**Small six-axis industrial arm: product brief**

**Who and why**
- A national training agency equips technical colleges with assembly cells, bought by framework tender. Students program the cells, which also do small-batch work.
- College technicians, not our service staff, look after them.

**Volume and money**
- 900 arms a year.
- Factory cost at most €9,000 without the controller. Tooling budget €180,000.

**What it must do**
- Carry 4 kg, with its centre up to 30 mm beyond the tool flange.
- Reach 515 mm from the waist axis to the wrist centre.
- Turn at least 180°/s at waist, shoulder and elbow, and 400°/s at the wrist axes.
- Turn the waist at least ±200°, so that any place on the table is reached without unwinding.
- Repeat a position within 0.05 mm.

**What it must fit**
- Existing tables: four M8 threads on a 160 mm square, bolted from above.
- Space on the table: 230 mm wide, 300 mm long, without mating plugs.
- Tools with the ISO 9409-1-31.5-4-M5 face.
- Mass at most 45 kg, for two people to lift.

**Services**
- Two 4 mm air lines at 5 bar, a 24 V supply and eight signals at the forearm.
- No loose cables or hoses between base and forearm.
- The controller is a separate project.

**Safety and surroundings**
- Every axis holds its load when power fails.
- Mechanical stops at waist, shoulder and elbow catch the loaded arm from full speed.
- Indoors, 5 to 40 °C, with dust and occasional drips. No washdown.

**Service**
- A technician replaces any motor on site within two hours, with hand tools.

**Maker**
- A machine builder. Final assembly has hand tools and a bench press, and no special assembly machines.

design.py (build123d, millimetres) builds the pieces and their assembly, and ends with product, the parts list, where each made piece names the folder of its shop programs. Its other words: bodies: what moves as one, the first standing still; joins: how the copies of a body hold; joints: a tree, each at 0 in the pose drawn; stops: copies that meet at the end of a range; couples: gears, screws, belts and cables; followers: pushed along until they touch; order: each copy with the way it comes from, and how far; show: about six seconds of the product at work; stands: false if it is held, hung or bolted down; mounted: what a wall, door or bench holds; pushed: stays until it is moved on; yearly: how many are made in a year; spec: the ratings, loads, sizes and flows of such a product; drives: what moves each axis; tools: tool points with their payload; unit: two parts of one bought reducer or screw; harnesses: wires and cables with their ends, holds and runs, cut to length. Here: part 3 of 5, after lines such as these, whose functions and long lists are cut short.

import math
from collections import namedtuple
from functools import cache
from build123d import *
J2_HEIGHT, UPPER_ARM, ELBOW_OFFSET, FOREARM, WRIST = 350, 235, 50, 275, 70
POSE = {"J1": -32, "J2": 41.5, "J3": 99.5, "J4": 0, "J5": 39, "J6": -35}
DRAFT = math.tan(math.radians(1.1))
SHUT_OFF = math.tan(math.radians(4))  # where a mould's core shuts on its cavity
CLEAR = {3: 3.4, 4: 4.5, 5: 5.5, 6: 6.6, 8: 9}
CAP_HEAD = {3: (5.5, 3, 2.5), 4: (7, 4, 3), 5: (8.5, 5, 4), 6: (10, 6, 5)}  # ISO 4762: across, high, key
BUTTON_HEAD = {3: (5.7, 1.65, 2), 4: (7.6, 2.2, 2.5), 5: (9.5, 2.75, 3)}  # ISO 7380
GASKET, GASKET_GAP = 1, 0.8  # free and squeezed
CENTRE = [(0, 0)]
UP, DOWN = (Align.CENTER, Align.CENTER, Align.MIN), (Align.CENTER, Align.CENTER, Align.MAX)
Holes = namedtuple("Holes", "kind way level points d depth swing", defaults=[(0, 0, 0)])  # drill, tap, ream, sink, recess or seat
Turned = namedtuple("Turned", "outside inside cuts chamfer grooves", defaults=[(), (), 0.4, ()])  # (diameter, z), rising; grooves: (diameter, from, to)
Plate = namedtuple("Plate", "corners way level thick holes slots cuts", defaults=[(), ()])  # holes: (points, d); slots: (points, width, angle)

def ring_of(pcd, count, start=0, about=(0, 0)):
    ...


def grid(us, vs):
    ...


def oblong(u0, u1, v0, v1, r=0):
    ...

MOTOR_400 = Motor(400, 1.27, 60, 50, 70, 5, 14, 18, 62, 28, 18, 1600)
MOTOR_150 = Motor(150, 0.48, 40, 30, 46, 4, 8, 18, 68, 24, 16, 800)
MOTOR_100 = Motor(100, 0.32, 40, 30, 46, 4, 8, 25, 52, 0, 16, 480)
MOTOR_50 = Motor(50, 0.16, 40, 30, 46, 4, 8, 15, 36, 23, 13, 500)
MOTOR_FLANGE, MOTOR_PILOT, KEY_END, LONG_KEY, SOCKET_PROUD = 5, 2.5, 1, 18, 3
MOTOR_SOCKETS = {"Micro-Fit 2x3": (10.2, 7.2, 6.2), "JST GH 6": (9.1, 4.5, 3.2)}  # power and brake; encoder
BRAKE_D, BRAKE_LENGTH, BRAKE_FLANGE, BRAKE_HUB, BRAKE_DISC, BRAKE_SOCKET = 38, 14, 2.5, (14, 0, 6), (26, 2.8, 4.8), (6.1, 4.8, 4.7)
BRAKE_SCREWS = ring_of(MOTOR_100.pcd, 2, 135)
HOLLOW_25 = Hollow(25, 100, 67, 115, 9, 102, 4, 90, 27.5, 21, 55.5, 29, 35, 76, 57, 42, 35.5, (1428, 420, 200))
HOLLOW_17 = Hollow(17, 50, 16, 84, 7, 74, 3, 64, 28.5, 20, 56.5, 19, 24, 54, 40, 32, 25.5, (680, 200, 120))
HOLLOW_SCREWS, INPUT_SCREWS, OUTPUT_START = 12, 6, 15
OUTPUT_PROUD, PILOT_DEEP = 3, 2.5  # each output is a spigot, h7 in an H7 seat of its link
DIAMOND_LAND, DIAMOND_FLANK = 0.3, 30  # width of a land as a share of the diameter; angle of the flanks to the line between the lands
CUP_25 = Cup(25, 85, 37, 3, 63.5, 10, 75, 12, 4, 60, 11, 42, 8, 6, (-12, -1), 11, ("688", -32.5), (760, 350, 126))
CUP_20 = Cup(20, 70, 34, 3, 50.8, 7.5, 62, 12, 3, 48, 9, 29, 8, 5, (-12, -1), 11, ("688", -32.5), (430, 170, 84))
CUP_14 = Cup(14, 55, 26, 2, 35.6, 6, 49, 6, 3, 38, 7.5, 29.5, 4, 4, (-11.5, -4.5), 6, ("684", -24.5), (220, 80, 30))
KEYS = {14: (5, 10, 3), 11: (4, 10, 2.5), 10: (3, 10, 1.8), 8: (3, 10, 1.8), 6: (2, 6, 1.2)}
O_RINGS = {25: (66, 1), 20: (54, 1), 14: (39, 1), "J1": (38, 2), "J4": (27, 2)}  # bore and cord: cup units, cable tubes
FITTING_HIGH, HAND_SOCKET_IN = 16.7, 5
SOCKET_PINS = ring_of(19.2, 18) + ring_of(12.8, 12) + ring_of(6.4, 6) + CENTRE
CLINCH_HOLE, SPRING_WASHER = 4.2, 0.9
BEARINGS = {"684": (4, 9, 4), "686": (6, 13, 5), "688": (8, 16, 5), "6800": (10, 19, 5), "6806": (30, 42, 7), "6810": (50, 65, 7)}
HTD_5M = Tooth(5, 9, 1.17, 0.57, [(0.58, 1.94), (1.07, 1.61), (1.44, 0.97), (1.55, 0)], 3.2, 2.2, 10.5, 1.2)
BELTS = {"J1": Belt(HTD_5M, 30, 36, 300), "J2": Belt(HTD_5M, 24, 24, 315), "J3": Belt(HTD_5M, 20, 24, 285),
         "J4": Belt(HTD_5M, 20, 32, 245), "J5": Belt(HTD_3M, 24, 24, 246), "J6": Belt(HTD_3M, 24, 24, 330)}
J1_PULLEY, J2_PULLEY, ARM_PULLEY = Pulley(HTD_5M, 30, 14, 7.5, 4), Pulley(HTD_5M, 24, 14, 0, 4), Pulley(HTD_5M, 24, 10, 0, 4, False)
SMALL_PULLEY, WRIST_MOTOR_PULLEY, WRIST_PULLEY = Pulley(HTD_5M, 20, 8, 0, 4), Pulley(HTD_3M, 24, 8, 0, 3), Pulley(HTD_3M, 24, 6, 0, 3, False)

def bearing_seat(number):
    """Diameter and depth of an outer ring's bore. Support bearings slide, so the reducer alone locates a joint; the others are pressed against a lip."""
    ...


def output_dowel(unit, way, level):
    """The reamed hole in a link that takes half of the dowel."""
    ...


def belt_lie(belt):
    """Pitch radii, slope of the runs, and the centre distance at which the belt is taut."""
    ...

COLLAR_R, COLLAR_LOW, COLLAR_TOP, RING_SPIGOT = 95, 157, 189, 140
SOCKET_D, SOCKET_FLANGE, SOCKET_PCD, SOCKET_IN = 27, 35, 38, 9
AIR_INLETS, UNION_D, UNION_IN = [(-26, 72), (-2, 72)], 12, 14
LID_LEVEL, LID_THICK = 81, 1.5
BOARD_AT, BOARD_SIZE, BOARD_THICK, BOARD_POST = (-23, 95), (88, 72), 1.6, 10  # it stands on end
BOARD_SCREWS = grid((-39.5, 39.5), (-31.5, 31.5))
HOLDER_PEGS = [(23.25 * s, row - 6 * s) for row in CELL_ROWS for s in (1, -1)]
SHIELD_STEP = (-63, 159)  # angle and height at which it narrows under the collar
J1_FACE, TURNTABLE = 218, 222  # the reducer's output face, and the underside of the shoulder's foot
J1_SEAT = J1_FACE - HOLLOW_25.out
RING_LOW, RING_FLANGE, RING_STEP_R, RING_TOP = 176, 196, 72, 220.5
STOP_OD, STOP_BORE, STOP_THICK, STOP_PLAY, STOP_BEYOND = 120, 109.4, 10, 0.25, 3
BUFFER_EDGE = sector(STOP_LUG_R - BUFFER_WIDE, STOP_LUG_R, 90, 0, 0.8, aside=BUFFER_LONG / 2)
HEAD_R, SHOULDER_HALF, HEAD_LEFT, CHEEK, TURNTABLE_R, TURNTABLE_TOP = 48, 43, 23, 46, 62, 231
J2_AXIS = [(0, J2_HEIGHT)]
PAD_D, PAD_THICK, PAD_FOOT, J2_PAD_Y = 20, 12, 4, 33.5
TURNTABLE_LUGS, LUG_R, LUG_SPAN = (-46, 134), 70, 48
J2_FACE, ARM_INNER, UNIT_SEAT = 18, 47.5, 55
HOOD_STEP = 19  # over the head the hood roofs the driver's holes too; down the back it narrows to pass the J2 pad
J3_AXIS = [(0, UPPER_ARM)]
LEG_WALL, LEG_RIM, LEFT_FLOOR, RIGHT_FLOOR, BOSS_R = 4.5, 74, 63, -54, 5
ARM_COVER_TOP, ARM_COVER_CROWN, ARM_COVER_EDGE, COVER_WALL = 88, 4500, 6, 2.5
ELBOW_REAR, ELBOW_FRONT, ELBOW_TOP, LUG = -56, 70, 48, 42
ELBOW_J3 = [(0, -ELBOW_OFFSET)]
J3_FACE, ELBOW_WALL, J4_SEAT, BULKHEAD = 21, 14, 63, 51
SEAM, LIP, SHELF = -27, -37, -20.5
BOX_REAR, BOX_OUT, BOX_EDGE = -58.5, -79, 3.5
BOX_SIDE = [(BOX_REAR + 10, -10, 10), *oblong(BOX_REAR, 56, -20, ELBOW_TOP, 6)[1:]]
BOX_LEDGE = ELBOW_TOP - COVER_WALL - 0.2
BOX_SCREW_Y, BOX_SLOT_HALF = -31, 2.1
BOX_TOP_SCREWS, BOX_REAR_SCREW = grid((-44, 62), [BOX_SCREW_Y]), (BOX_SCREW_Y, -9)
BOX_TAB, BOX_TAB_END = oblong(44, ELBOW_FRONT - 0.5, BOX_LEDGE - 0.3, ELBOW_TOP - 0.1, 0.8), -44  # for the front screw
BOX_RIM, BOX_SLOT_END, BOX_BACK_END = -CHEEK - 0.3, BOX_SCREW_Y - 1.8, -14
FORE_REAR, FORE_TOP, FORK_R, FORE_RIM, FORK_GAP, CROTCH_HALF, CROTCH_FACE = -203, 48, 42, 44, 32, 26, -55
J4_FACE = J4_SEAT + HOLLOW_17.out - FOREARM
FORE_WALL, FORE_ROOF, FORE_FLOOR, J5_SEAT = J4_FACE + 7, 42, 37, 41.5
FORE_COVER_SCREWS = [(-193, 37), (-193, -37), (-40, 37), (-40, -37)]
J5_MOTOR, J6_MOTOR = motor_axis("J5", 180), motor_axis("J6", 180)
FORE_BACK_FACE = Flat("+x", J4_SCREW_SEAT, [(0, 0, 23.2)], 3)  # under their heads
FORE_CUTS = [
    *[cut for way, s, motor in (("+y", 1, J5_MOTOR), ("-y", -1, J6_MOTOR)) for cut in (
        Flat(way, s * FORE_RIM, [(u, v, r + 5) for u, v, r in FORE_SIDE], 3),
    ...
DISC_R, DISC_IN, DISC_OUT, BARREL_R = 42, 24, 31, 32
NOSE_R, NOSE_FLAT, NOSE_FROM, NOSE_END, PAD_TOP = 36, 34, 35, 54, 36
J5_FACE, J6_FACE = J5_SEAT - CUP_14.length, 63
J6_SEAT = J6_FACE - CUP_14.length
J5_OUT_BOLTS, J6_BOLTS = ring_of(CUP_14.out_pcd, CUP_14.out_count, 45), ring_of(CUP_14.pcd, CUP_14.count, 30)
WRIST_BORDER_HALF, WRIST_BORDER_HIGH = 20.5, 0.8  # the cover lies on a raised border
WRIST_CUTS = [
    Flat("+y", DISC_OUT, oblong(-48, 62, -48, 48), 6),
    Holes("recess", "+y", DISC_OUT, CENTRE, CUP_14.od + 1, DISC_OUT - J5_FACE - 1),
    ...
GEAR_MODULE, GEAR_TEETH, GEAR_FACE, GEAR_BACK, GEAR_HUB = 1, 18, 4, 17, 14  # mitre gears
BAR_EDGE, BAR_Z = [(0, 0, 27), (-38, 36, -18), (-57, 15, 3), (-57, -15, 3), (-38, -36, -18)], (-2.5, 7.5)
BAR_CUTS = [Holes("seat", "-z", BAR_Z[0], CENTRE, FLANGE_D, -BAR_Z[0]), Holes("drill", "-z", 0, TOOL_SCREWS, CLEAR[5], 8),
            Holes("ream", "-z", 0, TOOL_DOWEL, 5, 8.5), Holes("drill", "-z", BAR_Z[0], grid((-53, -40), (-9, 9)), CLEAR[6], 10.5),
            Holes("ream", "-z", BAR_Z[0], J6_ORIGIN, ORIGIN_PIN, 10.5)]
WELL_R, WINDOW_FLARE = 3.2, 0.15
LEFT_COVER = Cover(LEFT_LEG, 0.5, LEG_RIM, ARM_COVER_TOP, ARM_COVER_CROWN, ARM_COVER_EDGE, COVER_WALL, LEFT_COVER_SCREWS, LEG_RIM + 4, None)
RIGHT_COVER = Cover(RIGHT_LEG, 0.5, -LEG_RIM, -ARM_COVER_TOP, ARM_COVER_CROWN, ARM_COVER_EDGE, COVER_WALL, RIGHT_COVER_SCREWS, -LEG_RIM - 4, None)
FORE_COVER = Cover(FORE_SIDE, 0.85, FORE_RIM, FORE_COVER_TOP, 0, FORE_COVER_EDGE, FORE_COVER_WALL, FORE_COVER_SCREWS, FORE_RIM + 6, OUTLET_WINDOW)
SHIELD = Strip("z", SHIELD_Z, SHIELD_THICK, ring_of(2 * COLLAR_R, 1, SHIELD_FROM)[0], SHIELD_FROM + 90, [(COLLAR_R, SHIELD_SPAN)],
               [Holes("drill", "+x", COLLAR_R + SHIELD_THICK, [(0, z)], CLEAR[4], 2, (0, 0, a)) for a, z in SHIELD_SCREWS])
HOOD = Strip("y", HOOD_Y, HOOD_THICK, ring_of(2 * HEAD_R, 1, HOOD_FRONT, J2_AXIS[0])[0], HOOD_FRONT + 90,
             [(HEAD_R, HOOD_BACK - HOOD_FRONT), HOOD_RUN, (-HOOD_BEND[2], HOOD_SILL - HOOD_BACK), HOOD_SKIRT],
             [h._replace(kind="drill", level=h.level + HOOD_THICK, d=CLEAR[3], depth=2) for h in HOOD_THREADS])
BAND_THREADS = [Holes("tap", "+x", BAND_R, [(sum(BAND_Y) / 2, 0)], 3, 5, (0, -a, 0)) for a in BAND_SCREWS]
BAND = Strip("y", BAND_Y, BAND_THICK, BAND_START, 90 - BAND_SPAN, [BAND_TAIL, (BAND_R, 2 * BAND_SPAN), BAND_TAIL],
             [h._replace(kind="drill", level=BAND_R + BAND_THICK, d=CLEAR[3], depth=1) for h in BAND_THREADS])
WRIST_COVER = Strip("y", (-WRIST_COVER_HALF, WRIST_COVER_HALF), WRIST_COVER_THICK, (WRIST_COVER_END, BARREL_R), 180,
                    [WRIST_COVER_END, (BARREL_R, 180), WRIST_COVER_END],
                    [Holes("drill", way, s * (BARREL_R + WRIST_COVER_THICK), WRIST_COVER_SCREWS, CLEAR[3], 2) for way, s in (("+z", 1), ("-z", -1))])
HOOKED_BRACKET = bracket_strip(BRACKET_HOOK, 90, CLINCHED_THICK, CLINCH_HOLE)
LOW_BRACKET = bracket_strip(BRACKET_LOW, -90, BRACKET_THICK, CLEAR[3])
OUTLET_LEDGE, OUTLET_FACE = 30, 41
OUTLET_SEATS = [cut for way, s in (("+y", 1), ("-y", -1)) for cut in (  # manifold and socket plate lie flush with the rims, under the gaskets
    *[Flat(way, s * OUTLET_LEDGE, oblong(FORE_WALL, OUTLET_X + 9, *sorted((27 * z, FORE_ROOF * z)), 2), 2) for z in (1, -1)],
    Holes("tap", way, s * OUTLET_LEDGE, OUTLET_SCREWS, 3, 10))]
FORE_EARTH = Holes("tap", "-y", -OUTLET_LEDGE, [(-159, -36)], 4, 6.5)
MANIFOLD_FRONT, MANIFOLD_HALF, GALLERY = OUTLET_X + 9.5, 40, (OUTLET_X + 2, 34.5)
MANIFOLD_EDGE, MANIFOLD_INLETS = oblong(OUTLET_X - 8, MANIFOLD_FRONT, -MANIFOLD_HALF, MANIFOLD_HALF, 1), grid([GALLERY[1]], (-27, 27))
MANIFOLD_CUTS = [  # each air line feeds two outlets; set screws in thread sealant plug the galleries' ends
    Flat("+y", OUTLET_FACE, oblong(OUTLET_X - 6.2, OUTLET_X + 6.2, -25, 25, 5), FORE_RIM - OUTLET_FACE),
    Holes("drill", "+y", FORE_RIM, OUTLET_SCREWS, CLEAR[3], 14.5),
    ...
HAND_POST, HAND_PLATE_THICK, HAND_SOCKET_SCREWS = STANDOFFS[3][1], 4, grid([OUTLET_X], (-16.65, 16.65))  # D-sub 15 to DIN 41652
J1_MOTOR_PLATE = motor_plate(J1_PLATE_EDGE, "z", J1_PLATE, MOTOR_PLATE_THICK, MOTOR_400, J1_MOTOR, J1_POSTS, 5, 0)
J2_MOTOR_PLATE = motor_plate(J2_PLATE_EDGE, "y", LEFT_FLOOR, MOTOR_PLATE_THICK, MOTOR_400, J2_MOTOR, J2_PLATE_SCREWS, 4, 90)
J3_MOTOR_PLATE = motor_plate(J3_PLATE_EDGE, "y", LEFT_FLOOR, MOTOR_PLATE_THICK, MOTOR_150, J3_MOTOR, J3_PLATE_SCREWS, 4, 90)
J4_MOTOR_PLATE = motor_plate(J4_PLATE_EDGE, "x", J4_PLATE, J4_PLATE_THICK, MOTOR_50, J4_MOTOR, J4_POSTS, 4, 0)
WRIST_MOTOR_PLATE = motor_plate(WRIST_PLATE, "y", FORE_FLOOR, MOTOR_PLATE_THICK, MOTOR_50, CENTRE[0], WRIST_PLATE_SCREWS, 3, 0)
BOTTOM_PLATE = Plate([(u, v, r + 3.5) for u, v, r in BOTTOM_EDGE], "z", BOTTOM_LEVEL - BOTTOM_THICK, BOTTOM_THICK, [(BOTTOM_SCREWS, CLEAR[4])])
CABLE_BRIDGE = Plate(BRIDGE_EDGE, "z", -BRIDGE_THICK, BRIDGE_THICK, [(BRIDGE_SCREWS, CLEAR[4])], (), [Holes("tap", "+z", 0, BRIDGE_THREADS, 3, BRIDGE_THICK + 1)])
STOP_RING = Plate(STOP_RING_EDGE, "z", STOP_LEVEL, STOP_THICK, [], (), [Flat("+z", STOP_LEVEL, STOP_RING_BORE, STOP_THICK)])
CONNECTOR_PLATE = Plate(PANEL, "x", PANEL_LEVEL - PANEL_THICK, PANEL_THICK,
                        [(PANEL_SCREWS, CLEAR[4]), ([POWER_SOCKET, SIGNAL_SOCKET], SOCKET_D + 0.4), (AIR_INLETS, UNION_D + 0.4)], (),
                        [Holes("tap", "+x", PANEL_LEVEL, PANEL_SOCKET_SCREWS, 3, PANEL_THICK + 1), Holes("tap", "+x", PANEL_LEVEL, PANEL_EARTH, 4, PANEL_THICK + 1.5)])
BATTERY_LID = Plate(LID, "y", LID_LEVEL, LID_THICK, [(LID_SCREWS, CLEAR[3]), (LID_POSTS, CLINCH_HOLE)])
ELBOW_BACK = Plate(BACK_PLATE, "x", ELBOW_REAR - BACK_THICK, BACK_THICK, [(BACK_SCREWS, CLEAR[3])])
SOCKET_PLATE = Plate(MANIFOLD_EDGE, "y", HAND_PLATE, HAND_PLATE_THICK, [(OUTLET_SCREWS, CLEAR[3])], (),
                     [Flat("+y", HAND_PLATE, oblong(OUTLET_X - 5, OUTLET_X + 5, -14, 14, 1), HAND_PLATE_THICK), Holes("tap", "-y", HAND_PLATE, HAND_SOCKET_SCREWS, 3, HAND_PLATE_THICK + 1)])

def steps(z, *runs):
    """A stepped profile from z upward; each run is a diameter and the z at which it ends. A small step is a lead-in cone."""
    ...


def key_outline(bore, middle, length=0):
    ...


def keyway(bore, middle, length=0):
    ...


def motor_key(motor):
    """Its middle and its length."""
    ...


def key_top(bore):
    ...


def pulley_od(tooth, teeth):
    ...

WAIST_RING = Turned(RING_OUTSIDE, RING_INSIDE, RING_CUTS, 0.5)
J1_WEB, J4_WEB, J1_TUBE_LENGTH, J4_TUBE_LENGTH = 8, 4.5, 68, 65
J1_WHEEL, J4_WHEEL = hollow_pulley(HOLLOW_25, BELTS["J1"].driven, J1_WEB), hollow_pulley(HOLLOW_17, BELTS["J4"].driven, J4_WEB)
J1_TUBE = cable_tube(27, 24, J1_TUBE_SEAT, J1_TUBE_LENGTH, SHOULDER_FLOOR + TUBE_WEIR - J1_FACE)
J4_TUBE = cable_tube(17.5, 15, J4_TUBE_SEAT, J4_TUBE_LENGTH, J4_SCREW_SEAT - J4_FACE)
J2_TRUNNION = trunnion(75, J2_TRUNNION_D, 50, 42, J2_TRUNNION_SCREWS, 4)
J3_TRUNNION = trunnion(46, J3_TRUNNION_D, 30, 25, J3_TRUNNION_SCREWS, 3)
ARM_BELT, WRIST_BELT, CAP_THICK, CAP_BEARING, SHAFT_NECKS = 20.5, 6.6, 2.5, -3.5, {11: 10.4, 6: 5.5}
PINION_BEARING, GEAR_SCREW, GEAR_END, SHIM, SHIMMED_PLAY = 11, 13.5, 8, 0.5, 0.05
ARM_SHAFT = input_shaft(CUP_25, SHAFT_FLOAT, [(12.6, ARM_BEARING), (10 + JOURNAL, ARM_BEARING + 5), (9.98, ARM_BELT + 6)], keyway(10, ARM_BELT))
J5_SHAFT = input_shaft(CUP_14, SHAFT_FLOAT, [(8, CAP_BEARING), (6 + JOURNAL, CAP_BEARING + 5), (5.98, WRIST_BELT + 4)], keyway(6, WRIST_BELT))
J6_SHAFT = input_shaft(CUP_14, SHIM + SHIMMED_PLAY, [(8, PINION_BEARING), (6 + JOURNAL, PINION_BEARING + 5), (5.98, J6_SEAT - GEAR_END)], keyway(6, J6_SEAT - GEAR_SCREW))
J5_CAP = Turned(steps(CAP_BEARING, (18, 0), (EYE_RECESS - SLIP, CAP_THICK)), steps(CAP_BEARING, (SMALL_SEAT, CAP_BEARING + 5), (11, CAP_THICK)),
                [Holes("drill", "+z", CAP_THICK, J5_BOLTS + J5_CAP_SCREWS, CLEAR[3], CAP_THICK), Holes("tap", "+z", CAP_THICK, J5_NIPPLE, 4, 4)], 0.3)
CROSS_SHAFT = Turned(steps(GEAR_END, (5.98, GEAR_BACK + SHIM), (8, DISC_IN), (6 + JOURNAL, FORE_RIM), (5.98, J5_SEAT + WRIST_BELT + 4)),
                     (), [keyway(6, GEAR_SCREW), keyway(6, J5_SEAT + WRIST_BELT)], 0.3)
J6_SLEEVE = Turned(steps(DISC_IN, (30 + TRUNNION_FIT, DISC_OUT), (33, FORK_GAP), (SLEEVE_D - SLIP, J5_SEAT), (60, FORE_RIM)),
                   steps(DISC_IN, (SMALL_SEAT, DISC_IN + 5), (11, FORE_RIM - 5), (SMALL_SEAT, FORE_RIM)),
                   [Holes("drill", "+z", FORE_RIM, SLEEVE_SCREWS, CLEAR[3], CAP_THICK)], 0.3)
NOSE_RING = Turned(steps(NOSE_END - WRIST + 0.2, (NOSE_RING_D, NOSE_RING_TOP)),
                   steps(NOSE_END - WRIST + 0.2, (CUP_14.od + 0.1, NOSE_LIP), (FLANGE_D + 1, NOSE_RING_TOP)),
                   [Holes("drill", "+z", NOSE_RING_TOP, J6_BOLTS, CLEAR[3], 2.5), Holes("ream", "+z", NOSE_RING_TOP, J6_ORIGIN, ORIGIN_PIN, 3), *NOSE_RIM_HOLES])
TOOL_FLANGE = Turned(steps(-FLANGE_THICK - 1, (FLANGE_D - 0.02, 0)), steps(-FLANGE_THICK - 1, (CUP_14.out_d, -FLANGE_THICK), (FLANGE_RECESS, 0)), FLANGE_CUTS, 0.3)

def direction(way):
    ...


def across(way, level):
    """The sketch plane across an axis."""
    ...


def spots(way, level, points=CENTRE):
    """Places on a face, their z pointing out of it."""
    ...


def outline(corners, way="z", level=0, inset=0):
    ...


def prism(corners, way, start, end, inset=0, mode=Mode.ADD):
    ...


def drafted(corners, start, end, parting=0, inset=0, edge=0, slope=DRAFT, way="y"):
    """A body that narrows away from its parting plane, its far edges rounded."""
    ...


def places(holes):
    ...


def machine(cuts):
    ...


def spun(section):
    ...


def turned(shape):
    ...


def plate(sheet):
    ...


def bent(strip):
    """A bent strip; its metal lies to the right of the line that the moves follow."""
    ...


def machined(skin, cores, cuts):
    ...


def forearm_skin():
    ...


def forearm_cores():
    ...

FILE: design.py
def make_forearm():
    return machined(forearm_skin(), forearm_cores(), [*FORE_CUTS, *BAND_THREADS, *OUTLET_SEATS, FORE_EARTH, FORE_BACK_FACE])


@cache
def wrist_skin():
    barrel = [(0, 0, BARREL_R), (36, 2 - BARREL_R, 2), (36, BARREL_R - 2, 2)]
    with BuildPart() as skin:
        prism([(0, 0, DISC_R), (36, -31, 3), (36, 31, 3)], "y", -NOSE_R, NOSE_R)
        add(drafted(oblong(-60, 60, -DISC_IN, DISC_IN, 2), -DISC_R - 1, DISC_R + 1, slope=-DRAFT, way="z"), mode=Mode.SUBTRACT)
        prism(barrel, "y", -DISC_IN - 2, DISC_IN + 2, WRIST_BORDER_HIGH)
        with BuildPart():
            prism(barrel, "y", -DISC_IN, DISC_IN)
            add(drafted(oblong(-60, 60, -WRIST_BORDER_HALF, WRIST_BORDER_HALF, 2), -DISC_R, DISC_R, way="z"), mode=Mode.INTERSECT)
        with BuildPart():
            prism([(0, 0, NOSE_R)], "x", NOSE_FROM - 2, NOSE_END + 4)
            add(drafted(oblong(NOSE_FROM, NOSE_END + 2.5, -45, 45, 2), -NOSE_FLAT, NOSE_FLAT, way="z"), mode=Mode.INTERSECT)
        add(drafted(oblong(11, 35, -19, 19, 4), BARREL_R - 1, PAD_TOP, BARREL_R - 1, slope=0.4, way="z"))
        add(drafted(oblong(-60, 70, -DISC_OUT - 2.5, DISC_OUT + 2.5, 2), -50, 50, way="z"), mode=Mode.INTERSECT)
    return skin.part


@cache
def wrist_cores():
    pockets = [("+y", J5_FACE + 3, CUP_14.od - 3), ("-y", J5_FACE - 7, 34), ("+x", J6_SEAT + 2, CUP_14.od - 4)]
    return [spots(way, level)[0] * spun([(0, 0), (d / 2 - 2, 0), (d / 2, 2), (d / 2, 50), (0, 50)]) for way, level, d in pockets]


def make_wrist_housing():
    return machined(wrist_skin(), wrist_cores(), WRIST_CUTS)


# ================================================================ moulded covers and buffers
def dome(cover, wall=0):
    """A side cover's outer body; with a wall, the room inside it."""
    s = math.copysign(1, cover.top)
    rim, top = cover.seat + s * GASKET_GAP, cover.top - s * wall
    with BuildPart() as body:
        add(drafted(cover.corners, rim, top + s * bool(cover.crown), rim, cover.inset + wall))
        if cover.crown:
            with BuildSketch(Plane.YZ):
                with BuildLine():
                    drop = top - s * 200 ** 2 / (2 * cover.crown)
                    arc = ThreePointArc((drop, UPPER_ARM / 2 - 200), (top, UPPER_ARM / 2), (drop, UPPER_ARM / 2 + 200))
                    Polyline(arc @ 1, (0, UPPER_ARM / 2 + 200), (0, UPPER_ARM / 2 - 200), arc @ 0)
                make_face()
            extrude(amount=100, both=True, mode=Mode.INTERSECT)
        fillet(max(body.faces(), key=lambda f: s * f.center().Y).edges(), cover.edge - wall)
    return body.part


def cover_outside(cover):
    """The outer body with its screw wells and its window."""
    s = math.copysign(1, cover.top)
    with BuildPart() as body:
        add(dome(cover))
        for x, z in cover.screws:
            add(drafted([(x, z, WELL_R)], cover.well, cover.top + s, cover.well, slope=-DRAFT), mode=Mode.SUBTRACT)
        if cover.window:
            add(drafted(cover.window, cover.seat, cover.top + s, cover.seat, slope=-WINDOW_FLARE), mode=Mode.SUBTRACT)
    return body.part


def side_cover(cover):
    s = math.copysign(1, cover.top)
    rim = cover.seat + s * GASKET_GAP
    with BuildPart() as room:
        add(dome(cover, cover.wall))
        for x, z in cover.screws:
            add(drafted([(x, z, WELL_R + 1.6)], rim, cover.top, rim, slope=-DRAFT), mode=Mode.SUBTRACT)
        if cover.window:  # its wall goes down to the gasket
            add(drafted(cover.window, cover.seat, cover.top, cover.seat, -1.6, slope=-WINDOW_FLARE), mode=Mode.SUBTRACT)
            ceiling = max(room.faces(), key=lambda f: s * f.center().Y)
            fillet(ceiling.inner_wires().sort_by(SortBy.LENGTH)[-1].edges(), cover.wall / 2)
    with BuildPart() as shell:
        add(cover_outside(cover))
        add(room.part, mode=Mode.SUBTRACT)
        for x, z in cover.screws:  # each boss stands on the casting, which sets the gasket's squeeze
            add(drafted([(x, z, WELL_R)], rim, cover.seat, rim))
            add(drafted([(x, z, CLEAR[3] / 2 + 0.1)], cover.seat, cover.well, cover.seat), mode=Mode.SUBTRACT)
    return shell.part


def gasket(cover):
    with BuildPart() as seal:
        with BuildSketch(across("y", cover.seat)):
            add(outline(cover.corners, inset=cover.inset + 0.2))
            add(outline(cover.corners, inset=cover.inset + 4), mode=Mode.SUBTRACT)
            with Locations(*cover.screws):
                Circle(BOSS_R + (2.5 if cover.window else 0.5))
                Circle(WELL_R + 0.1, mode=Mode.SUBTRACT)
            if cover.window:
                add(outline(oblong(FORE_REAR, MANIFOLD_FRONT + 1, -31, 31, 5)))
                add(outline(oblong(FORE_REAR, FORE_COVER_SCREWS[0][0] - WELL_R - 1, -35, 35)))
                add(outline(cover.window), mode=Mode.SUBTRACT)
            add(outline(cover.corners, inset=cover.inset + 0.2), mode=Mode.INTERSECT)
        extrude(amount=GASKET, dir=(0, math.copysign(1, cover.top), 0))
    return seal.part


def make_left_arm_cover():
    return side_cover(LEFT_COVER)


def make_right_arm_cover():
    return side_cover(RIGHT_COVER)


def make_forearm_cover():
    return side_cover(FORE_COVER)


def make_left_arm_gasket():
    return gasket(LEFT_COVER)


def make_right_arm_gasket():
    return gasket(RIGHT_COVER)


def make_forearm_gasket():
    return gasket(FORE_COVER)


def elbow_cover_outside():
    with BuildPart() as body:
        add(drafted(BOX_SIDE, SEAM, BOX_OUT, SEAM, edge=BOX_EDGE))
        add(drafted(BOX_TAB, SEAM, BOX_TAB_END, SEAM))
    return body.part


def elbow_cover_window():
    """Room for the elbow: only roof and back reach the seam."""
    with BuildPart() as window:
        add(drafted(oblong(ELBOW_REAR - 0.4, 75, -30, BOX_LEDGE + 0.5, 1), SEAM, BOX_RIM, SEAM))
        add(drafted(oblong(-70, 0, -35, BOX_BACK_END, 2), SEAM, BOX_RIM, SEAM, slope=SHUT_OFF))
    return window.part


def elbow_cover_slots():
    """For the screws, open to the seam."""
    _, z = BOX_REAR_SCREW
    slots = [*[oblong(x - BOX_SLOT_HALF, x + BOX_SLOT_HALF, 40, 52, 1) for x, _ in BOX_TOP_SCREWS], oblong(-62, -50, z - BOX_SLOT_HALF, z + BOX_SLOT_HALF, 1)]
    return [drafted(slot, SEAM, BOX_SLOT_END, SEAM, slope=SHUT_OFF) for slot in slots]


def make_elbow_cover():
    with BuildPart() as cover:
        add(elbow_cover_outside())
        add(drafted(BOX_SIDE, SEAM, BOX_OUT + COVER_WALL, SEAM, COVER_WALL, BOX_EDGE - COVER_WALL), mode=Mode.SUBTRACT)
        add(elbow_cover_window(), mode=Mode.SUBTRACT)
        add(elbow_cover_slots(), mode=Mode.SUBTRACT)
    return cover.part


def make_stop_buffer():
    return drafted(BUFFER_EDGE, 0, STOP_THICK)


# ================================================================ turned and milled pieces
@cache
def waist_ring_skin():
    """As cast, with its turning stock."""
    return spun([(41.5, RING_LOW - 3), (72.5, RING_LOW - 3), (73, COLLAR_TOP - 3), (COLLAR_R + 3.3, COLLAR_TOP - 3), (COLLAR_R + 3, RING_FLANGE + 3),
                 (RING_STEP_R + 3.5, RING_FLANGE + 3), (RING_STEP_R + 2.8, RING_TOP + 3), (55.5, RING_TOP + 3), (54.7, J1_SEAT + 3), (41.7, J1_SEAT + 3), (41, COLLAR_TOP - 3)])


def make_waist_ring():
    return turned(WAIST_RING)


def grooves(tooth, teeth, z, length):
    with BuildSketch(Plane.XY.offset(z)) as gaps:
        with PolarLocations(pulley_od(tooth, teeth) / 2, teeth):
            SlotOverall(2 * tooth.depth, tooth.groove)
    extrude(gaps.sketch, amount=length, mode=Mode.SUBTRACT)


def toothed(blank, teeth):
    with BuildPart() as wheel:
        add(turned(blank))
        grooves(HTD_5M, teeth, blank.outside[0][1], HTD_5M.face)
    return wheel.part


def make_j1_pulley():
    return toothed(J1_WHEEL, BELTS["J1"].driven)


def make_j4_pulley():
    return toothed(J4_WHEEL, BELTS["J4"].driven)


def make_j1_cable_tube():
    return turned(J1_TUBE)


def make_j4_cable_tube():
    return turned(J4_TUBE)


def make_j2_trunnion():
    return turned(J2_TRUNNION)


def make_j3_trunnion():
    return turned(J3_TRUNNION)


def make_arm_input_shaft():
    return turned(ARM_SHAFT)


def make_j5_input_shaft():
    return turned(J5_SHAFT)


def make_j6_input_shaft():
    return turned(J6_SHAFT)


def make_cross_shaft():
    return turned(CROSS_SHAFT)


def make_j5_bearing_cap():
    return turned(J5_CAP)


def make_j5_trunnion():
    return turned(J6_SLEEVE)


def make_nose_ring():
    return turned(NOSE_RING)


def make_tool_flange():
    return turned(TOOL_FLANGE)

def make_tool_bar():
    with BuildPart() as bar:
        prism(BAR_EDGE, "z", *BAR_Z)
        machine(BAR_CUTS)
    return bar.part


def make_air_manifold():
    with BuildPart() as manifold:
        prism(MANIFOLD_EDGE, "y", OUTLET_LEDGE, FORE_RIM)
        machine(MANIFOLD_CUTS)
    return manifold.part


# ================================================================ sheet pieces and the board
def make_j1_motor_plate():
    return plate(J1_MOTOR_PLATE)


def make_j2_motor_plate():
    return plate(J2_MOTOR_PLATE)


def make_j3_motor_plate():
    return plate(J3_MOTOR_PLATE)


def make_j4_motor_plate():
    return plate(J4_MOTOR_PLATE)


def make_wrist_motor_plate():
    return plate(WRIST_MOTOR_PLATE)


def make_bottom_plate():
    return plate(BOTTOM_PLATE)


def make_cable_bridge():
    return plate(CABLE_BRIDGE)


def make_j1_stop_ring():
    return plate(STOP_RING)


def make_connector_plate():
    return plate(CONNECTOR_PLATE)


def make_battery_lid():
    return plate(BATTERY_LID)


def make_elbow_back_plate():
    return plate(ELBOW_BACK)


def make_socket_plate():
    return plate(SOCKET_PLATE)


def make_collar_shield():
    angle, height = SHIELD_STEP
    with BuildPart() as shield:
        add(bent(SHIELD))
        with Locations(Rot(0, 0, angle)):
            Box(2 * COLLAR_R, COLLAR_R, height, align=Align.MIN, mode=Mode.SUBTRACT)
    return shield.part


def make_shoulder_hood():
    with BuildPart() as hood:
        add(bent(HOOD))
        prism(oblong(-LUG_R, 0, TURNTABLE, J2_HEIGHT), "y", HOOD_STEP, CHEEK, mode=Mode.SUBTRACT)
    return hood.part


def make_fork_band():
    return bent(BAND)


def make_wrist_cover():
    return bent(WRIST_COVER)


def make_hooked_cable_bracket():
    return bent(HOOKED_BRACKET)


def make_low_cable_bracket():
    return bent(LOW_BRACKET)


def make_battery_board():
    return plate(Plate(oblong(-BOARD_SIZE[0] / 2, BOARD_SIZE[0] / 2, -BOARD_SIZE[1] / 2, BOARD_SIZE[1] / 2), "z", 0, BOARD_THICK, [(BOARD_SCREWS, 3.2), (HOLDER_PEGS, 2.64)]))


# ================================================================ bought parts
def hexagon(across_flats, start, end, mode=Mode.ADD):
    with BuildSketch(Plane.XY.offset(start)) as section:
        RegularPolygon(across_flats / 2, 6, major_radius=False)
    extrude(section.sketch, amount=end - start, mode=mode)


def ring(bore, od, start, end):
    return spun([(bore / 2, start), (od / 2, start), (od / 2, end), (bore / 2, end)])


def screw(standard, d, length):
    r, tip = d / 2, 0.12 * d
    if standard == "ISO4762":
        head, high, key = CAP_HEAD[d]
        top = [(head / 2, 0), (head / 2, 0.9 * high), (0.45 * head, high)]
    elif standard == "ISO7380":
        head, high, key = BUTTON_HEAD[d]
        top = [(head / 2, 0), (head / 2, 0.15 * high), (0.42 * head, 0.55 * high), (0.24 * head, high)]
    else:
        high, key, top = 0, d / 2, []
    with BuildPart() as piece:
        add(spun([(0, -length), (r - tip, -length), (r, tip - length), (r, 0), *top, (0, high)]))
        hexagon(key, high - max(0.55 * high, 0.35 * d), high, Mode.SUBTRACT)
    return piece.part


def dowel(d, length):
    return turned(Turned(steps(0, (d, length))))


def diamond_pin(d, length):
    """The upper half is relieved on both sides of x, and its lands lie on y."""
    land = DIAMOND_LAND * d / 2
    crest = math.sqrt((d / 2) ** 2 - land ** 2)
    lean = math.tan(math.radians(DIAMOND_FLANK))
    waist = land + crest * lean
    with BuildPart() as pin:
        add(dowel(d, length))
        with BuildSketch(Plane.XY.offset(length / 2)):
            Circle(d)
            Polygon((waist, 0), (0, waist / lean), (-waist, 0), (0, -waist / lean), align=None, mode=Mode.SUBTRACT)
        extrude(amount=length / 2, mode=Mode.SUBTRACT)
    return pin.part


def parallel_key(bore, length=0):
    """Its top is on x = 0."""
    with BuildPart() as key:
        prism(key_outline(bore, 0, length), "x", -KEYS[bore][0], 0)
    return key.part


def hub_keyway(bore, start, end):
    half = KEYS[bore][0] / 2
    prism(oblong(0, key_top(bore) + 0.2, -half, half), "z", start, end, mode=Mode.SUBTRACT)


def spacer(bore, od, length):
    return ring(bore + 0.1, od, 0, length)


def circlip(clip):
    inner, aside = clip.groove / 2, (clip.gap + clip.ear) / 2
    with BuildPart() as piece:
        with BuildSketch() as flat:
            with Locations((0, 0.2 * clip.back)):
                Circle(inner + 0.8 * clip.back)
            with Locations(*grid((-aside, aside), [-0.6 * inner])):
                Rectangle(clip.ear, inner + clip.lug, align=(Align.CENTER, Align.MAX))
            Circle(inner + clip.lug, mode=Mode.INTERSECT)
            Circle(inner, mode=Mode.SUBTRACT)
            Rectangle(clip.gap, inner + 2 * clip.lug, align=(Align.CENTER, Align.MAX), mode=Mode.SUBTRACT)
            fillet(flat.vertices(), 0.15 * clip.back)
            with Locations(*grid((-aside, aside), [-math.sqrt((inner + clip.lug - clip.hole) ** 2 - aside ** 2)])):
                Circle(clip.hole / 2, mode=Mode.SUBTRACT)
        extrude(amount=clip.thick)
    return piece.part


def bearing_ring(number, outer):
    bore, od, width = BEARINGS[number]
    race = bore + 0.32 * (od - bore)
    inside, outside = (race + 0.1, od) if outer else (bore, race)
    return turned(Turned(steps(0, (outside, width)), steps(0, (inside, width)), (), 0.2))


def o_ring(bore, cord):
    with BuildPart() as seal:
        Torus((bore + cord) / 2, cord / 2)
    return seal.part


def post_thread(d, length):
    return Holes("drill", "+z", length, CENTRE, d, min(2 * d, length - 1))


def standoff(d, length, stud, across_flats):
    with BuildPart() as post:
        hexagon(across_flats, 0, length)
        Cylinder(d / 2, stud, align=DOWN)
        machine([post_thread(d, length)])
    return post.part


def hex_fitting(section, across_flats, high, bore):
    with BuildPart() as fitting:
        add(spun([(0, section[0][1]), *section, (0, section[-1][1])]))
        hexagon(across_flats, 0, high)
        Hole(bore / 2)
    return fitting.part


def push_in_fitting():
    return hex_fitting([(2.5, -4), (2.5, 0), (4.9, 0), (4.9, 14), (4.3, 14.5), (3, 14.5), (3, 15.6), (4, 15.6), (4, FITTING_HIGH)], 10, 4, 2.5)


def bulkhead_union():
    return hex_fitting([(4, -UNION_IN), (4, 2 - UNION_IN), (UNION_D / 2, 2 - UNION_IN), (UNION_D / 2, 10), (4, 10), (4, 12)], 14, 4, 2.5)


def union_nut():
    with BuildPart() as nut:
        hexagon(18, 0, 6)
        Hole(UNION_D / 2)
    return nut.part


def clinch_nut():
    return spun([(1.5, -0.9), (CLINCH_HOLE / 2, -0.9), (CLINCH_HOLE / 2, 0), (3.15, 0), (3.15, 1.5), (1.5, 1.5)])


def sealing_cap(port):
    r = port / 2 + 0.25
    return spun([(0, 0), (0, -1), (r - 1.2, -1), (r - 1.2, -4), (r - 0.4, -4), (r, -3.4), (r, 0)])


def grease_nipple():
    return hex_fitting([(2, -3), (2, 0), (2.4, 0), (2.4, 3.5)], 5, 3, 1.2)


def stop_pad():
    return spun([(2.2, 0), (PAD_D / 2, 0), (PAD_D / 2, PAD_THICK - 1), (PAD_D / 2 - 1, PAD_THICK), (3.8, PAD_THICK), (3.8, PAD_FOOT), (2.2, PAD_FOOT)])


def panel_socket(earthed):
    """37-way round socket on a square flange; z = 0 is the panel's outer face."""
    with BuildPart() as socket:
        prism(oblong(-SOCKET_FLANGE / 2, SOCKET_FLANGE / 2, -SOCKET_FLANGE / 2, SOCKET_FLANGE / 2, 3), "z", 0, 3)
        prism([(0, 0, SOCKET_D / 2)], "z", -SOCKET_IN, 0)
        add(ring(SOCKET_D - 2, SOCKET_D + 3, 3, 17))
        prism(oblong(-1, 1, SOCKET_D / 2 - 2.2, SOCKET_D / 2), "z", 3, 16)  # key
        with Locations(*spots("+z", 3, SOCKET_PINS)):
            Cylinder(0.5, 8, align=UP)
        if earthed:  # the middle pin is thicker and longer: it makes first and breaks last
            Cylinder(0.8, 13.5, align=UP)
        machine([Holes("drill", "+z", 3, ring_of(SOCKET_PCD, 4, 45), CLEAR[3], 3)])
    return socket.part


def hand_socket():
    with BuildPart() as socket:
        prism(oblong(-6.2, 6.2, -19.6, 19.6, 1), "z", 0, 1)
        prism([(1.9, -10.3, 2), (1.9, 10.3, 2), (-1.9, 9.6, 2), (-1.9, -9.6, 2)], "z", 1, 7)
        prism(oblong(-4.7, 4.7, -13.6, 13.6, 2), "z", -HAND_SOCKET_IN, 0)
        prism(oblong(-2.6, 2.6, -6.1, 6.1), "z", -HAND_SOCKET_IN, -0.3, mode=Mode.SUBTRACT)  # header for the harness
        machine([Holes("drill", "+z", 1, [(0, v) for _, v in HAND_SOCKET_SCREWS], 3.1, 1),
                 Holes("drill", "+z", 7, [(1.42 * (-1) ** k, 1.37 * (k - 7)) for k in range(15)], 1.1, 5)])
    return socket.part


def motor_case(motor, start, end):
    """A length of the square case, its corners relieved for the flange screws."""
    half, clear = motor.side / 2, CAP_HEAD[motor.screw][0] / 2 + 0.5
    notch = 2 * (half - motor.pcd / math.sqrt(8) + clear)
    with BuildSketch(Plane.XY.offset(start)) as section:
        Rectangle(motor.side, motor.side)
        with GridLocations(motor.side, motor.side, 2, 2):
            RectangleRounded(notch, notch, clear, mode=Mode.SUBTRACT)
    extrude(section.sketch, amount=end - start)


def motor_discs(motor):
    """Magnets, brake disc and code disc on the rotor: diameter, from, to."""
    brake, encoder = -motor.stator - motor.brake / 2, -motor.stator - motor.brake
    return [(motor.side / 2, 6 - motor.stator, -12), *[(0.6 * motor.side, brake + 3, brake + 6)] * bool(motor.brake), (0.45 * motor.side, encoder - 4, encoder - 2.5)]


def motor_room(motor):
    add(ring(0, motor.shaft + 0.1, motor_discs(motor)[-1][1], MOTOR_PILOT), mode=Mode.SUBTRACT)
    for d, start, end in motor_discs(motor):
        add(ring(0, d + 1, start - 0.3, end + 0.3), mode=Mode.SUBTRACT)


def motor_sockets(motor):
    """The mouths of the power and the encoder socket: on the small motors' side, on the others' end."""
    end = -motor.stator - motor.brake - motor.encoder
    if motor in (MOTOR_50, MOTOR_100):
        return spots("+x", motor.side / 2 + SOCKET_PROUD, [(0, 13 - motor.stator), (-6.5, end + motor.encoder / 2)])
    return [at * Rot(0, 0, 90) for at in spots("-z", end - SOCKET_PROUD, grid([motor.side / 2 - 9], (-6, 6.5)))]


def add_socket(mouth, long, wide, deep):
    with Locations(mouth):
        Box(long + 2, wide + 2, deep, align=DOWN)
        Box(long, wide, deep, align=DOWN, mode=Mode.SUBTRACT)


def add_sockets(motor, on_stator):
    for mouth, size in zip(motor_sockets(motor), MOTOR_SOCKETS.values()):
        if (mouth.position.Z > -motor.stator) == on_stator:
            add_socket(mouth, *size)


def motor_stator(motor):
    """z = 0 is the flange's face, and the shaft points up."""
    half = motor.side / 2
    with BuildPart() as stator:
        prism(oblong(-half, half, -half, half, 3), "z", -MOTOR_FLANGE, 0)
        motor_case(motor, -motor.stator, -MOTOR_FLANGE)
        Cylinder(motor.pilot / 2, MOTOR_PILOT, align=UP)
        machine([Holes("drill", "+z", 0, ring_of(motor.pcd, 4, 45), CLEAR[motor.screw], MOTOR_FLANGE)])
        add_sockets(motor, True)
        motor_room(motor)
    return stator.part


def motor_brake(motor):
    with BuildPart() as brake:
        motor_case(motor, -motor.stator - motor.brake, -motor.stator)
        motor_room(motor)
    return brake.part


def motor_encoder(motor):
    top = -motor.stator - motor.brake
    with BuildPart() as encoder:
        motor_case(motor, top - motor.encoder, top)
        add_sockets(motor, False)
        motor_room(motor)
    return encoder.part


def motor_rotor(motor):
    with BuildPart() as rotor:
        add(ring(0, motor.shaft, motor_discs(motor)[-1][1], motor.reach))
        for d, start, end in motor_discs(motor):
            add(ring(0, d, start, end))
        machine([keyway(motor.shaft, *motor_key(motor))])
    return rotor.part


BRAKE_MOUTH, = spots("-y", -BRAKE_D / 2 - SOCKET_PROUD, [(0, BRAKE_LENGTH - 5)])


def brake_magnet():
    """z = 0 is the face of the flange, which the springs press the disc against."""
    half = MOTOR_100.side / 2
    with BuildPart() as magnet:
        prism(oblong(-half, half, -half, half, 3), "z", 0, BRAKE_FLANGE)
        Cylinder(BRAKE_D / 2, BRAKE_LENGTH, align=UP)
        machine([Holes("drill", "-z", 0, BRAKE_SCREWS, CLEAR[4], BRAKE_FLANGE)])
        for d, start, end in (BRAKE_HUB, BRAKE_DISC):
            add(ring(0, d + 1, start - 0.3, end + 0.3), mode=Mode.SUBTRACT)
        Hole(MOTOR_100.shaft / 2 + 0.5)
        add_socket(BRAKE_MOUTH, *BRAKE_SOCKET)
    return magnet.part


def brake_disc():
    with BuildPart() as disc:
        for size in (BRAKE_HUB, BRAKE_DISC):
            add(ring(MOTOR_100.shaft, *size))
        hub_keyway(MOTOR_100.shaft, *BRAKE_HUB[1:])
    return disc.part


def lip_seal(shaft, z):
    """The lip presses on the shaft."""
    r = shaft / 2
    return spun([(r + 0.4, z), (r + 2.5, z), (r + 2.5, z + 2.5), (r + 0.4, z + 2.5), (r - 0.3, z + 1.7)])


def hollow_seal(unit):
    """The one on the pulley's side; those at the output lie inside the unit."""
    return lip_seal(unit.shaft, -unit.depth)


def hollow_housing(unit):
    """z = 0 is the flange's seat, and the output is up."""
    top = unit.out - OUTPUT_PROUD
    return turned(Turned(steps(-unit.depth, (unit.body, 0), (unit.od, unit.flange), (unit.body, top)),
                         steps(-unit.depth, (unit.shaft + 5, 2.5 - unit.depth), (unit.shaft + 0.2, 2), (unit.out_d + 0.2, top)),
                         [Holes("drill", "+z", unit.flange, ring_of(unit.pcd, HOLLOW_SCREWS), CLEAR[unit.screw], unit.flange)]))


def hollow_threads(unit):
    """In the output, and in the input's end."""
    return (Holes("drill", "+z", unit.out, ring_of(unit.out_pcd, HOLLOW_SCREWS, OUTPUT_START), unit.screw, 1.5 * unit.screw),
            Holes("drill", "-z", unit.out + 1 - unit.length, ring_of(unit.in_pcd, INPUT_SCREWS), 3, 4.5))


def hollow_output(unit):
    pin = output_dowel(unit, "+z", unit.out)
    cuts = [hollow_threads(unit)[0], pin._replace(kind="drill", depth=pin.depth + 0.5)]
    return turned(Turned(steps(2.3, (unit.out_d, unit.out)), steps(2.3, (unit.shaft + 0.9, unit.out)), cuts))


def hollow_input(unit):
    low = unit.out + 1 - unit.length
    return turned(Turned(steps(low, (unit.in_d, -unit.depth - 0.4), (unit.shaft, unit.out + 1)), steps(low, (unit.bore, unit.out + 1)), hollow_threads(unit)[1:]))


def cup_threads(cup):
    """In the circular spline, and in the output."""
    return (Holes("drill", "+z", 0, ring_of(cup.pcd, cup.count), cup.screw, 10),
            Holes("drill", "-z", -cup.length, ring_of(cup.out_pcd, cup.out_count), cup.out_screw, cup.disc - 1))


def cup_housing(cup):
    """Circular spline with the crossed roller bearing's outer ring; z = 0 is the input face, and the output is down."""
    end, (bore, cord) = cup.nose - cup.length, O_RINGS[cup.size]
    through = [Holes("drill", "+z", 0, J6_BOLTS, CLEAR[3], cup.length)] * (cup == CUP_14)
    inside = steps(end, (cup.out_d + 5, end + 2.5), (cup.out_d + 0.1, cup.disc - cup.length - 0.3), (cup.teeth_d + 2, -cup.teeth_w), (cup.teeth_d + 0.2, 0))
    with BuildPart() as housing:
        add(turned(Turned(steps(end, (cup.od, 0)), inside, [cup_threads(cup)[0], *through], 0.3)))
        add(ring(bore - 0.3, bore + 2 * cord + 0.3, -0.8 * cord, 0), mode=Mode.SUBTRACT)
    return housing.part


def cup_seal(cup):
    return lip_seal(cup.out_d, cup.nose - cup.length)


def cup_flexspline(cup):
    """The thin cup on the output disc, which carries the input shaft's pilot bearing."""
    floor, (od, _), seat = cup.disc - cup.length, bearing_seat(cup.pilot[0]), cup.pilot[1]
    with BuildPart() as output:
        add(ring(0, cup.out_d, -cup.length, floor - 0.6))
        add(ring(0, min(cup.out_d, cup.teeth_d) - 2, floor - 0.6, floor))
        add(ring(0, cup.teeth_d, floor, -1))
        machine([Holes("drill", "+z", -1, CENTRE, cup.teeth_d - 1.6, -floor - 2), Holes("drill", "+z", 0, CENTRE, od, -seat),
                 Holes("drill", "+z", seat, CENTRE, od - 2, 0.5), cup_threads(cup)[1]])
    return output.part


def cup_generator(cup):
    low, high = cup.hub
    with BuildPart() as generator:
        add(ring(20, cup.teeth_d - 1.7, -cup.teeth_w, -1))
        add(turned(Turned(steps(low, (22, high)), steps(low, (cup.bore, high)), (), 0.2)))
        hub_keyway(cup.bore, low, high)
    return generator.part


def pulley_thread(wheel):
    """For the set screw that bears on the key: in the hub, or between two teeth."""
    r = 13 if wheel.hub else pulley_od(wheel.tooth, wheel.teeth) / 2
    return Holes("drill", "+x", r, [(0, -(wheel.tooth.face + wheel.hub) / 2 - wheel.tooth.flange if wheel.hub else 0)], wheel.screw, r - key_top(wheel.bore))


def pulley(wheel):
    """z = 0 is the middle of the teeth."""
    half, od = wheel.tooth.face / 2, pulley_od(wheel.tooth, wheel.teeth)
    end = half + wheel.tooth.flange * wheel.flanged
    rim = [(od + 4, -half), (od, half), (od + 4, end)] if wheel.flanged else [(od, half)]
    outside = steps(-end - wheel.hub, *[(26, -end)] * bool(wheel.hub), *rim)
    with BuildPart() as piece:
        add(turned(Turned(outside, steps(-end - wheel.hub, (wheel.bore, end)), [pulley_thread(wheel)], 0.2)))
        grooves(wheel.tooth, wheel.teeth, -half, 2 * half)
        hub_keyway(wheel.bore, -end - wheel.hub, end)
    return piece.part


def belt_point(belt, s, h):
    """The point s along the loop, clockwise from the top of the driver, and h outside the pitch line."""
    r1, r2, slope, centres = belt_lie(belt)
    run = centres * math.cos(slope)
    if s < run:
        return (r1 + h) * math.sin(slope) + s * math.cos(slope), (r1 + h) * math.cos(slope) - s * math.sin(slope)
    s -= run
    if s < r2 * (math.pi - 2 * slope):
        return ring_of(2 * (r2 + h), 1, 90 - math.degrees(slope + s / r2), (centres, 0))[0]
    s -= r2 * (math.pi - 2 * slope)
    if s < run:
        return centres + (r2 + h) * math.sin(slope) - s * math.cos(slope), -(r2 + h) * math.cos(slope) - s * math.sin(slope)
    return ring_of(2 * (r1 + h), 1, math.degrees(slope - (s - run) / r1) - 90)[0]


def timing_belt(belt):
    """The driver is at the origin, the driven pulley on +x."""
    (r1, r2, _, centres), tooth = belt_lie(belt), belt.tooth
    flank = [(-u, h) for u, h in tooth.half[::-1]] + tooth.half
    with BuildPart() as loop:
        with BuildSketch():
            add(outline([(0, 0, r1 + tooth.back), (centres, 0, r2 + tooth.back)]))
            with BuildLine():
                Polyline([belt_point(belt, (k + 0.5) * tooth.pitch + u, -tooth.land - h) for k in range(belt.length // tooth.pitch) for u, h in flank], close=True)
            make_face(mode=Mode.SUBTRACT)
        extrude(amount=tooth.width / 2, both=True)
    return loop.part


GEAR_THREAD = Holes("drill", "+x", GEAR_HUB / 2, [(0, GEAR_SCREW)], 3, GEAR_HUB / 2 - key_top(6))


def mitre_gear():
    """Straight teeth that run to the origin; one points along +x."""
    pitch_r = GEAR_MODULE * GEAR_TEETH / 2
    cone, pressure = pitch_r * math.sqrt(2), math.radians(20)
    flank = []
    for rise in (-1.25, -0.6, 0, 0.5, 1):
        roll = math.acos(min(1, cone * math.cos(pressure) / (cone + rise * GEAR_MODULE)))
        half = (math.pi * GEAR_MODULE / 4 - 0.05) / cone + math.tan(pressure) - pressure - math.tan(roll) + roll
        flank.append((math.tan(math.pi / 4 + math.atan(rise * GEAR_MODULE / cone)), math.degrees(half * math.sqrt(2))))
    tooth = [(r, -a) for r, a in flank] + flank[::-1]
    toe = pitch_r - GEAR_FACE / math.sqrt(2)
    with BuildPart() as gear:
        for z in (toe - 1, pitch_r + 2):
            with BuildSketch(Plane.XY.offset(z)):
                Polygon(*[ring_of(2 * r * z, 1, a + 360 * k / GEAR_TEETH)[0] for k in range(GEAR_TEETH) for r, a in tooth], align=None)
        loft(ruled=True)
        add(spun([(0, toe + 1), (toe - 1, toe + 1), (toe + 0.8, toe - 0.8), (pitch_r + 1, pitch_r - 1), (pitch_r - 1.5, pitch_r + 1.5), (0, pitch_r + 1.5)]), mode=Mode.INTERSECT)
        add(ring(0, GEAR_HUB, pitch_r + 1.5, GEAR_BACK))
        machine([Holes("drill", "+z", GEAR_BACK, CENTRE, 6, GEAR_BACK), GEAR_THREAD])
        hub_keyway(6, 0, GEAR_BACK)
    return gear.part


# ================================================================ where everything goes
BASE = Rot(0, 0, -90)
SHOULDER = BASE * Rot(0, 0, POSE["J1"])
ARM = SHOULDER * Pos(0, 0, J2_HEIGHT) * Rot(0, POSE["J2"], 0)
ELBOW = ARM * Pos(0, 0, UPPER_ARM) * Rot(0, POSE["J3"] - 90, 0) * Pos(0, 0, ELBOW_OFFSET)
FORE = ELBOW * Pos(FOREARM, 0, 0) * Rot(POSE["J4"], 0, 0)
HAND = FORE * Rot(0, POSE["J5"], 0)
TOOL = HAND * spots("+x", WRIST)[0] * Rot(0, 0, POSE["J6"])
OVER = Rot(180, 0, 0)
FORE_SIDES = (FORE, FORE * OVER)


def on(frame, way, level, points=CENTRE):
    return [frame * spot for spot in spots(way, level, points)]


def at(frame, way, level, point=(0, 0)):
    return on(frame, way, level, [point])[0]


def lifted(frame, z):
    return frame * Pos(0, 0, z)


def mouths(frame, cuts):
    return [frame * place for holes in cuts for place in places(holes)]


def point(frame, *xyz):
    return [round(v, 3) for v in (frame * Pos(*xyz)).position]


def heading(frame, way="+z"):
    return [round(v, 6) for v in (frame * Pos(direction(way))).position - frame.position]


# A belt stage: its motor and plate, the belt's level, and the reducer's axis.
Stage = namedtuple("Stage", "body frame motor plate pulley level unit")
STAGES = {
    "J1": Stage("base", BASE, MOTOR_400, J1_MOTOR_PLATE, J1_PULLEY, J1_FACE + 1 - HOLLOW_25.length - J1_WEB + HTD_5M.face / 2, (0, 0)),
    "J2": Stage("upper arm", ARM, MOTOR_400, J2_MOTOR_PLATE, J2_PULLEY, UNIT_SEAT + ARM_BELT, (0, 0)),
    "J3": Stage("upper arm", ARM, MOTOR_150, J3_MOTOR_PLATE, SMALL_PULLEY, UNIT_SEAT + ARM_BELT, J3_AXIS[0]),
    "J4": Stage("elbow", ELBOW, MOTOR_100, J4_MOTOR_PLATE, SMALL_PULLEY, J4_FACE + FOREARM + 1 - HOLLOW_17.length - J4_WEB + HTD_5M.face / 2, (0, 0)),
    "J5": Stage("forearm", FORE * Pos(J5_MOTOR), MOTOR_50, WRIST_MOTOR_PLATE, WRIST_MOTOR_PULLEY, J5_SEAT + WRIST_BELT, (-J5_MOTOR[0], 0)),
    "J6": Stage("forearm", FORE * OVER * Pos(J6_MOTOR), MOTOR_50, WRIST_MOTOR_PLATE, WRIST_MOTOR_PULLEY, J5_SEAT + WRIST_BELT, (-J6_MOTOR[0], 0)),
}
SOCKETS_TOWARD = {"J1": 90, "J2": 180, "J3": 180, "J4": 0, "J5": -90, "J6": 90}


def stage_frames(joint):
    """The belt, and both pulleys turned so that their grooves meet its teeth."""
    stage, belt = STAGES[joint], BELTS[joint]
    r1, r2, slope, centres = belt_lie(belt)
    driver, driven = on(stage.frame, "+" + stage.plate.way, stage.level, [stage.plate.holes[0][0][0], stage.unit])
    toward = (driver.inverse() * driven).position
    loop = driver * Rot(0, 0, math.degrees(math.atan2(toward.Y, toward.X)))
    first = (belt.tooth.pitch / 2 - centres * math.cos(slope)) % belt.tooth.pitch
    return (loop, loop * Rot(0, 0, 90 + math.degrees(belt.tooth.pitch / 2 / r1 - slope)), loop * Pos(centres, 0) * Rot(0, 0, 90 - math.degrees(slope + first / r2)),
            lifted(driver, stage.plate.level - stage.level) * Rot(0, 0, SOCKETS_TOWARD[joint]))


LOOP, DRIVER, DRIVEN, MOTOR = (dict(zip(STAGES, frames)) for frames in zip(*map(stage_frames, STAGES)))
CROSS = lifted(DRIVEN["J6"], -STAGES["J6"].level)
MESH = (CROSS.inverse() * HAND * Pos(1, 0, 0)).position
PINION = at(HAND, "+x", 0) * Rot(0, 0, 180 + math.degrees(math.atan2(MESH.Y, MESH.X)) % (360 / GEAR_TEETH) - 180 / GEAR_TEETH)
UNIT = {"J1": lifted(BASE, J1_SEAT), "J2": at(ARM, "+y", UNIT_SEAT), "J3": at(ARM, "+y", UNIT_SEAT, J3_AXIS[0]),
        "J4": at(ELBOW, "+x", J4_SEAT), "J5": at(FORE, "+y", J5_SEAT), "J6": at(HAND, "-x", J6_SEAT)}
OUTPUT = {"J1": lifted(SHOULDER, J1_SEAT), "J2": at(SHOULDER, "+y", UNIT_SEAT, J2_AXIS[0]), "J3": at(ELBOW, "+y", UNIT_SEAT, ELBOW_J3[0]),
          "J4": at(FORE, "+x", J4_SEAT - FOREARM), "J5": at(HAND, "+y", J5_SEAT) * Rot(0, 0, 45), "J6": at(TOOL, "-z", J6_SEAT - WRIST)}
INPUT = {j: lifted(DRIVEN[j], seat - STAGES[j].level) for j, seat in zip(STAGES, (J1_SEAT, UNIT_SEAT, UNIT_SEAT, J4_SEAT, J5_SEAT))}
INPUT["J6"] = lifted(PINION, J6_SEAT) * OVER
HOLLOWS, CUPS = {"J1": HOLLOW_25, "J4": HOLLOW_17}, {"J2": CUP_25, "J3": CUP_20, "J5": CUP_14, "J6": CUP_14}
CUP_RATINGS = {"J2": (160, 67), "J3": (100, 34), "J5": (80, 7.7), "J6": (50, 4.8)}  # ratio, mean load in N m
LINKS = ["base", "shoulder", "upper arm", "elbow", "forearm", "wrist", "flange"]
UNIT_BODIES = {j: (LINKS[k], LINKS[k + 1]) for k, j in enumerate(STAGES)} | {"J2": ("upper arm", "shoulder")}  # housing, output
WHEEL = {j: lifted(INPUT[j], unit.out + 1 - unit.length) for j, unit in HOLLOWS.items()}
BOARD = at(BASE, "-y", LID_LEVEL + LID_THICK - BOARD_POST, BOARD_AT) * Rot(0, 0, 90)
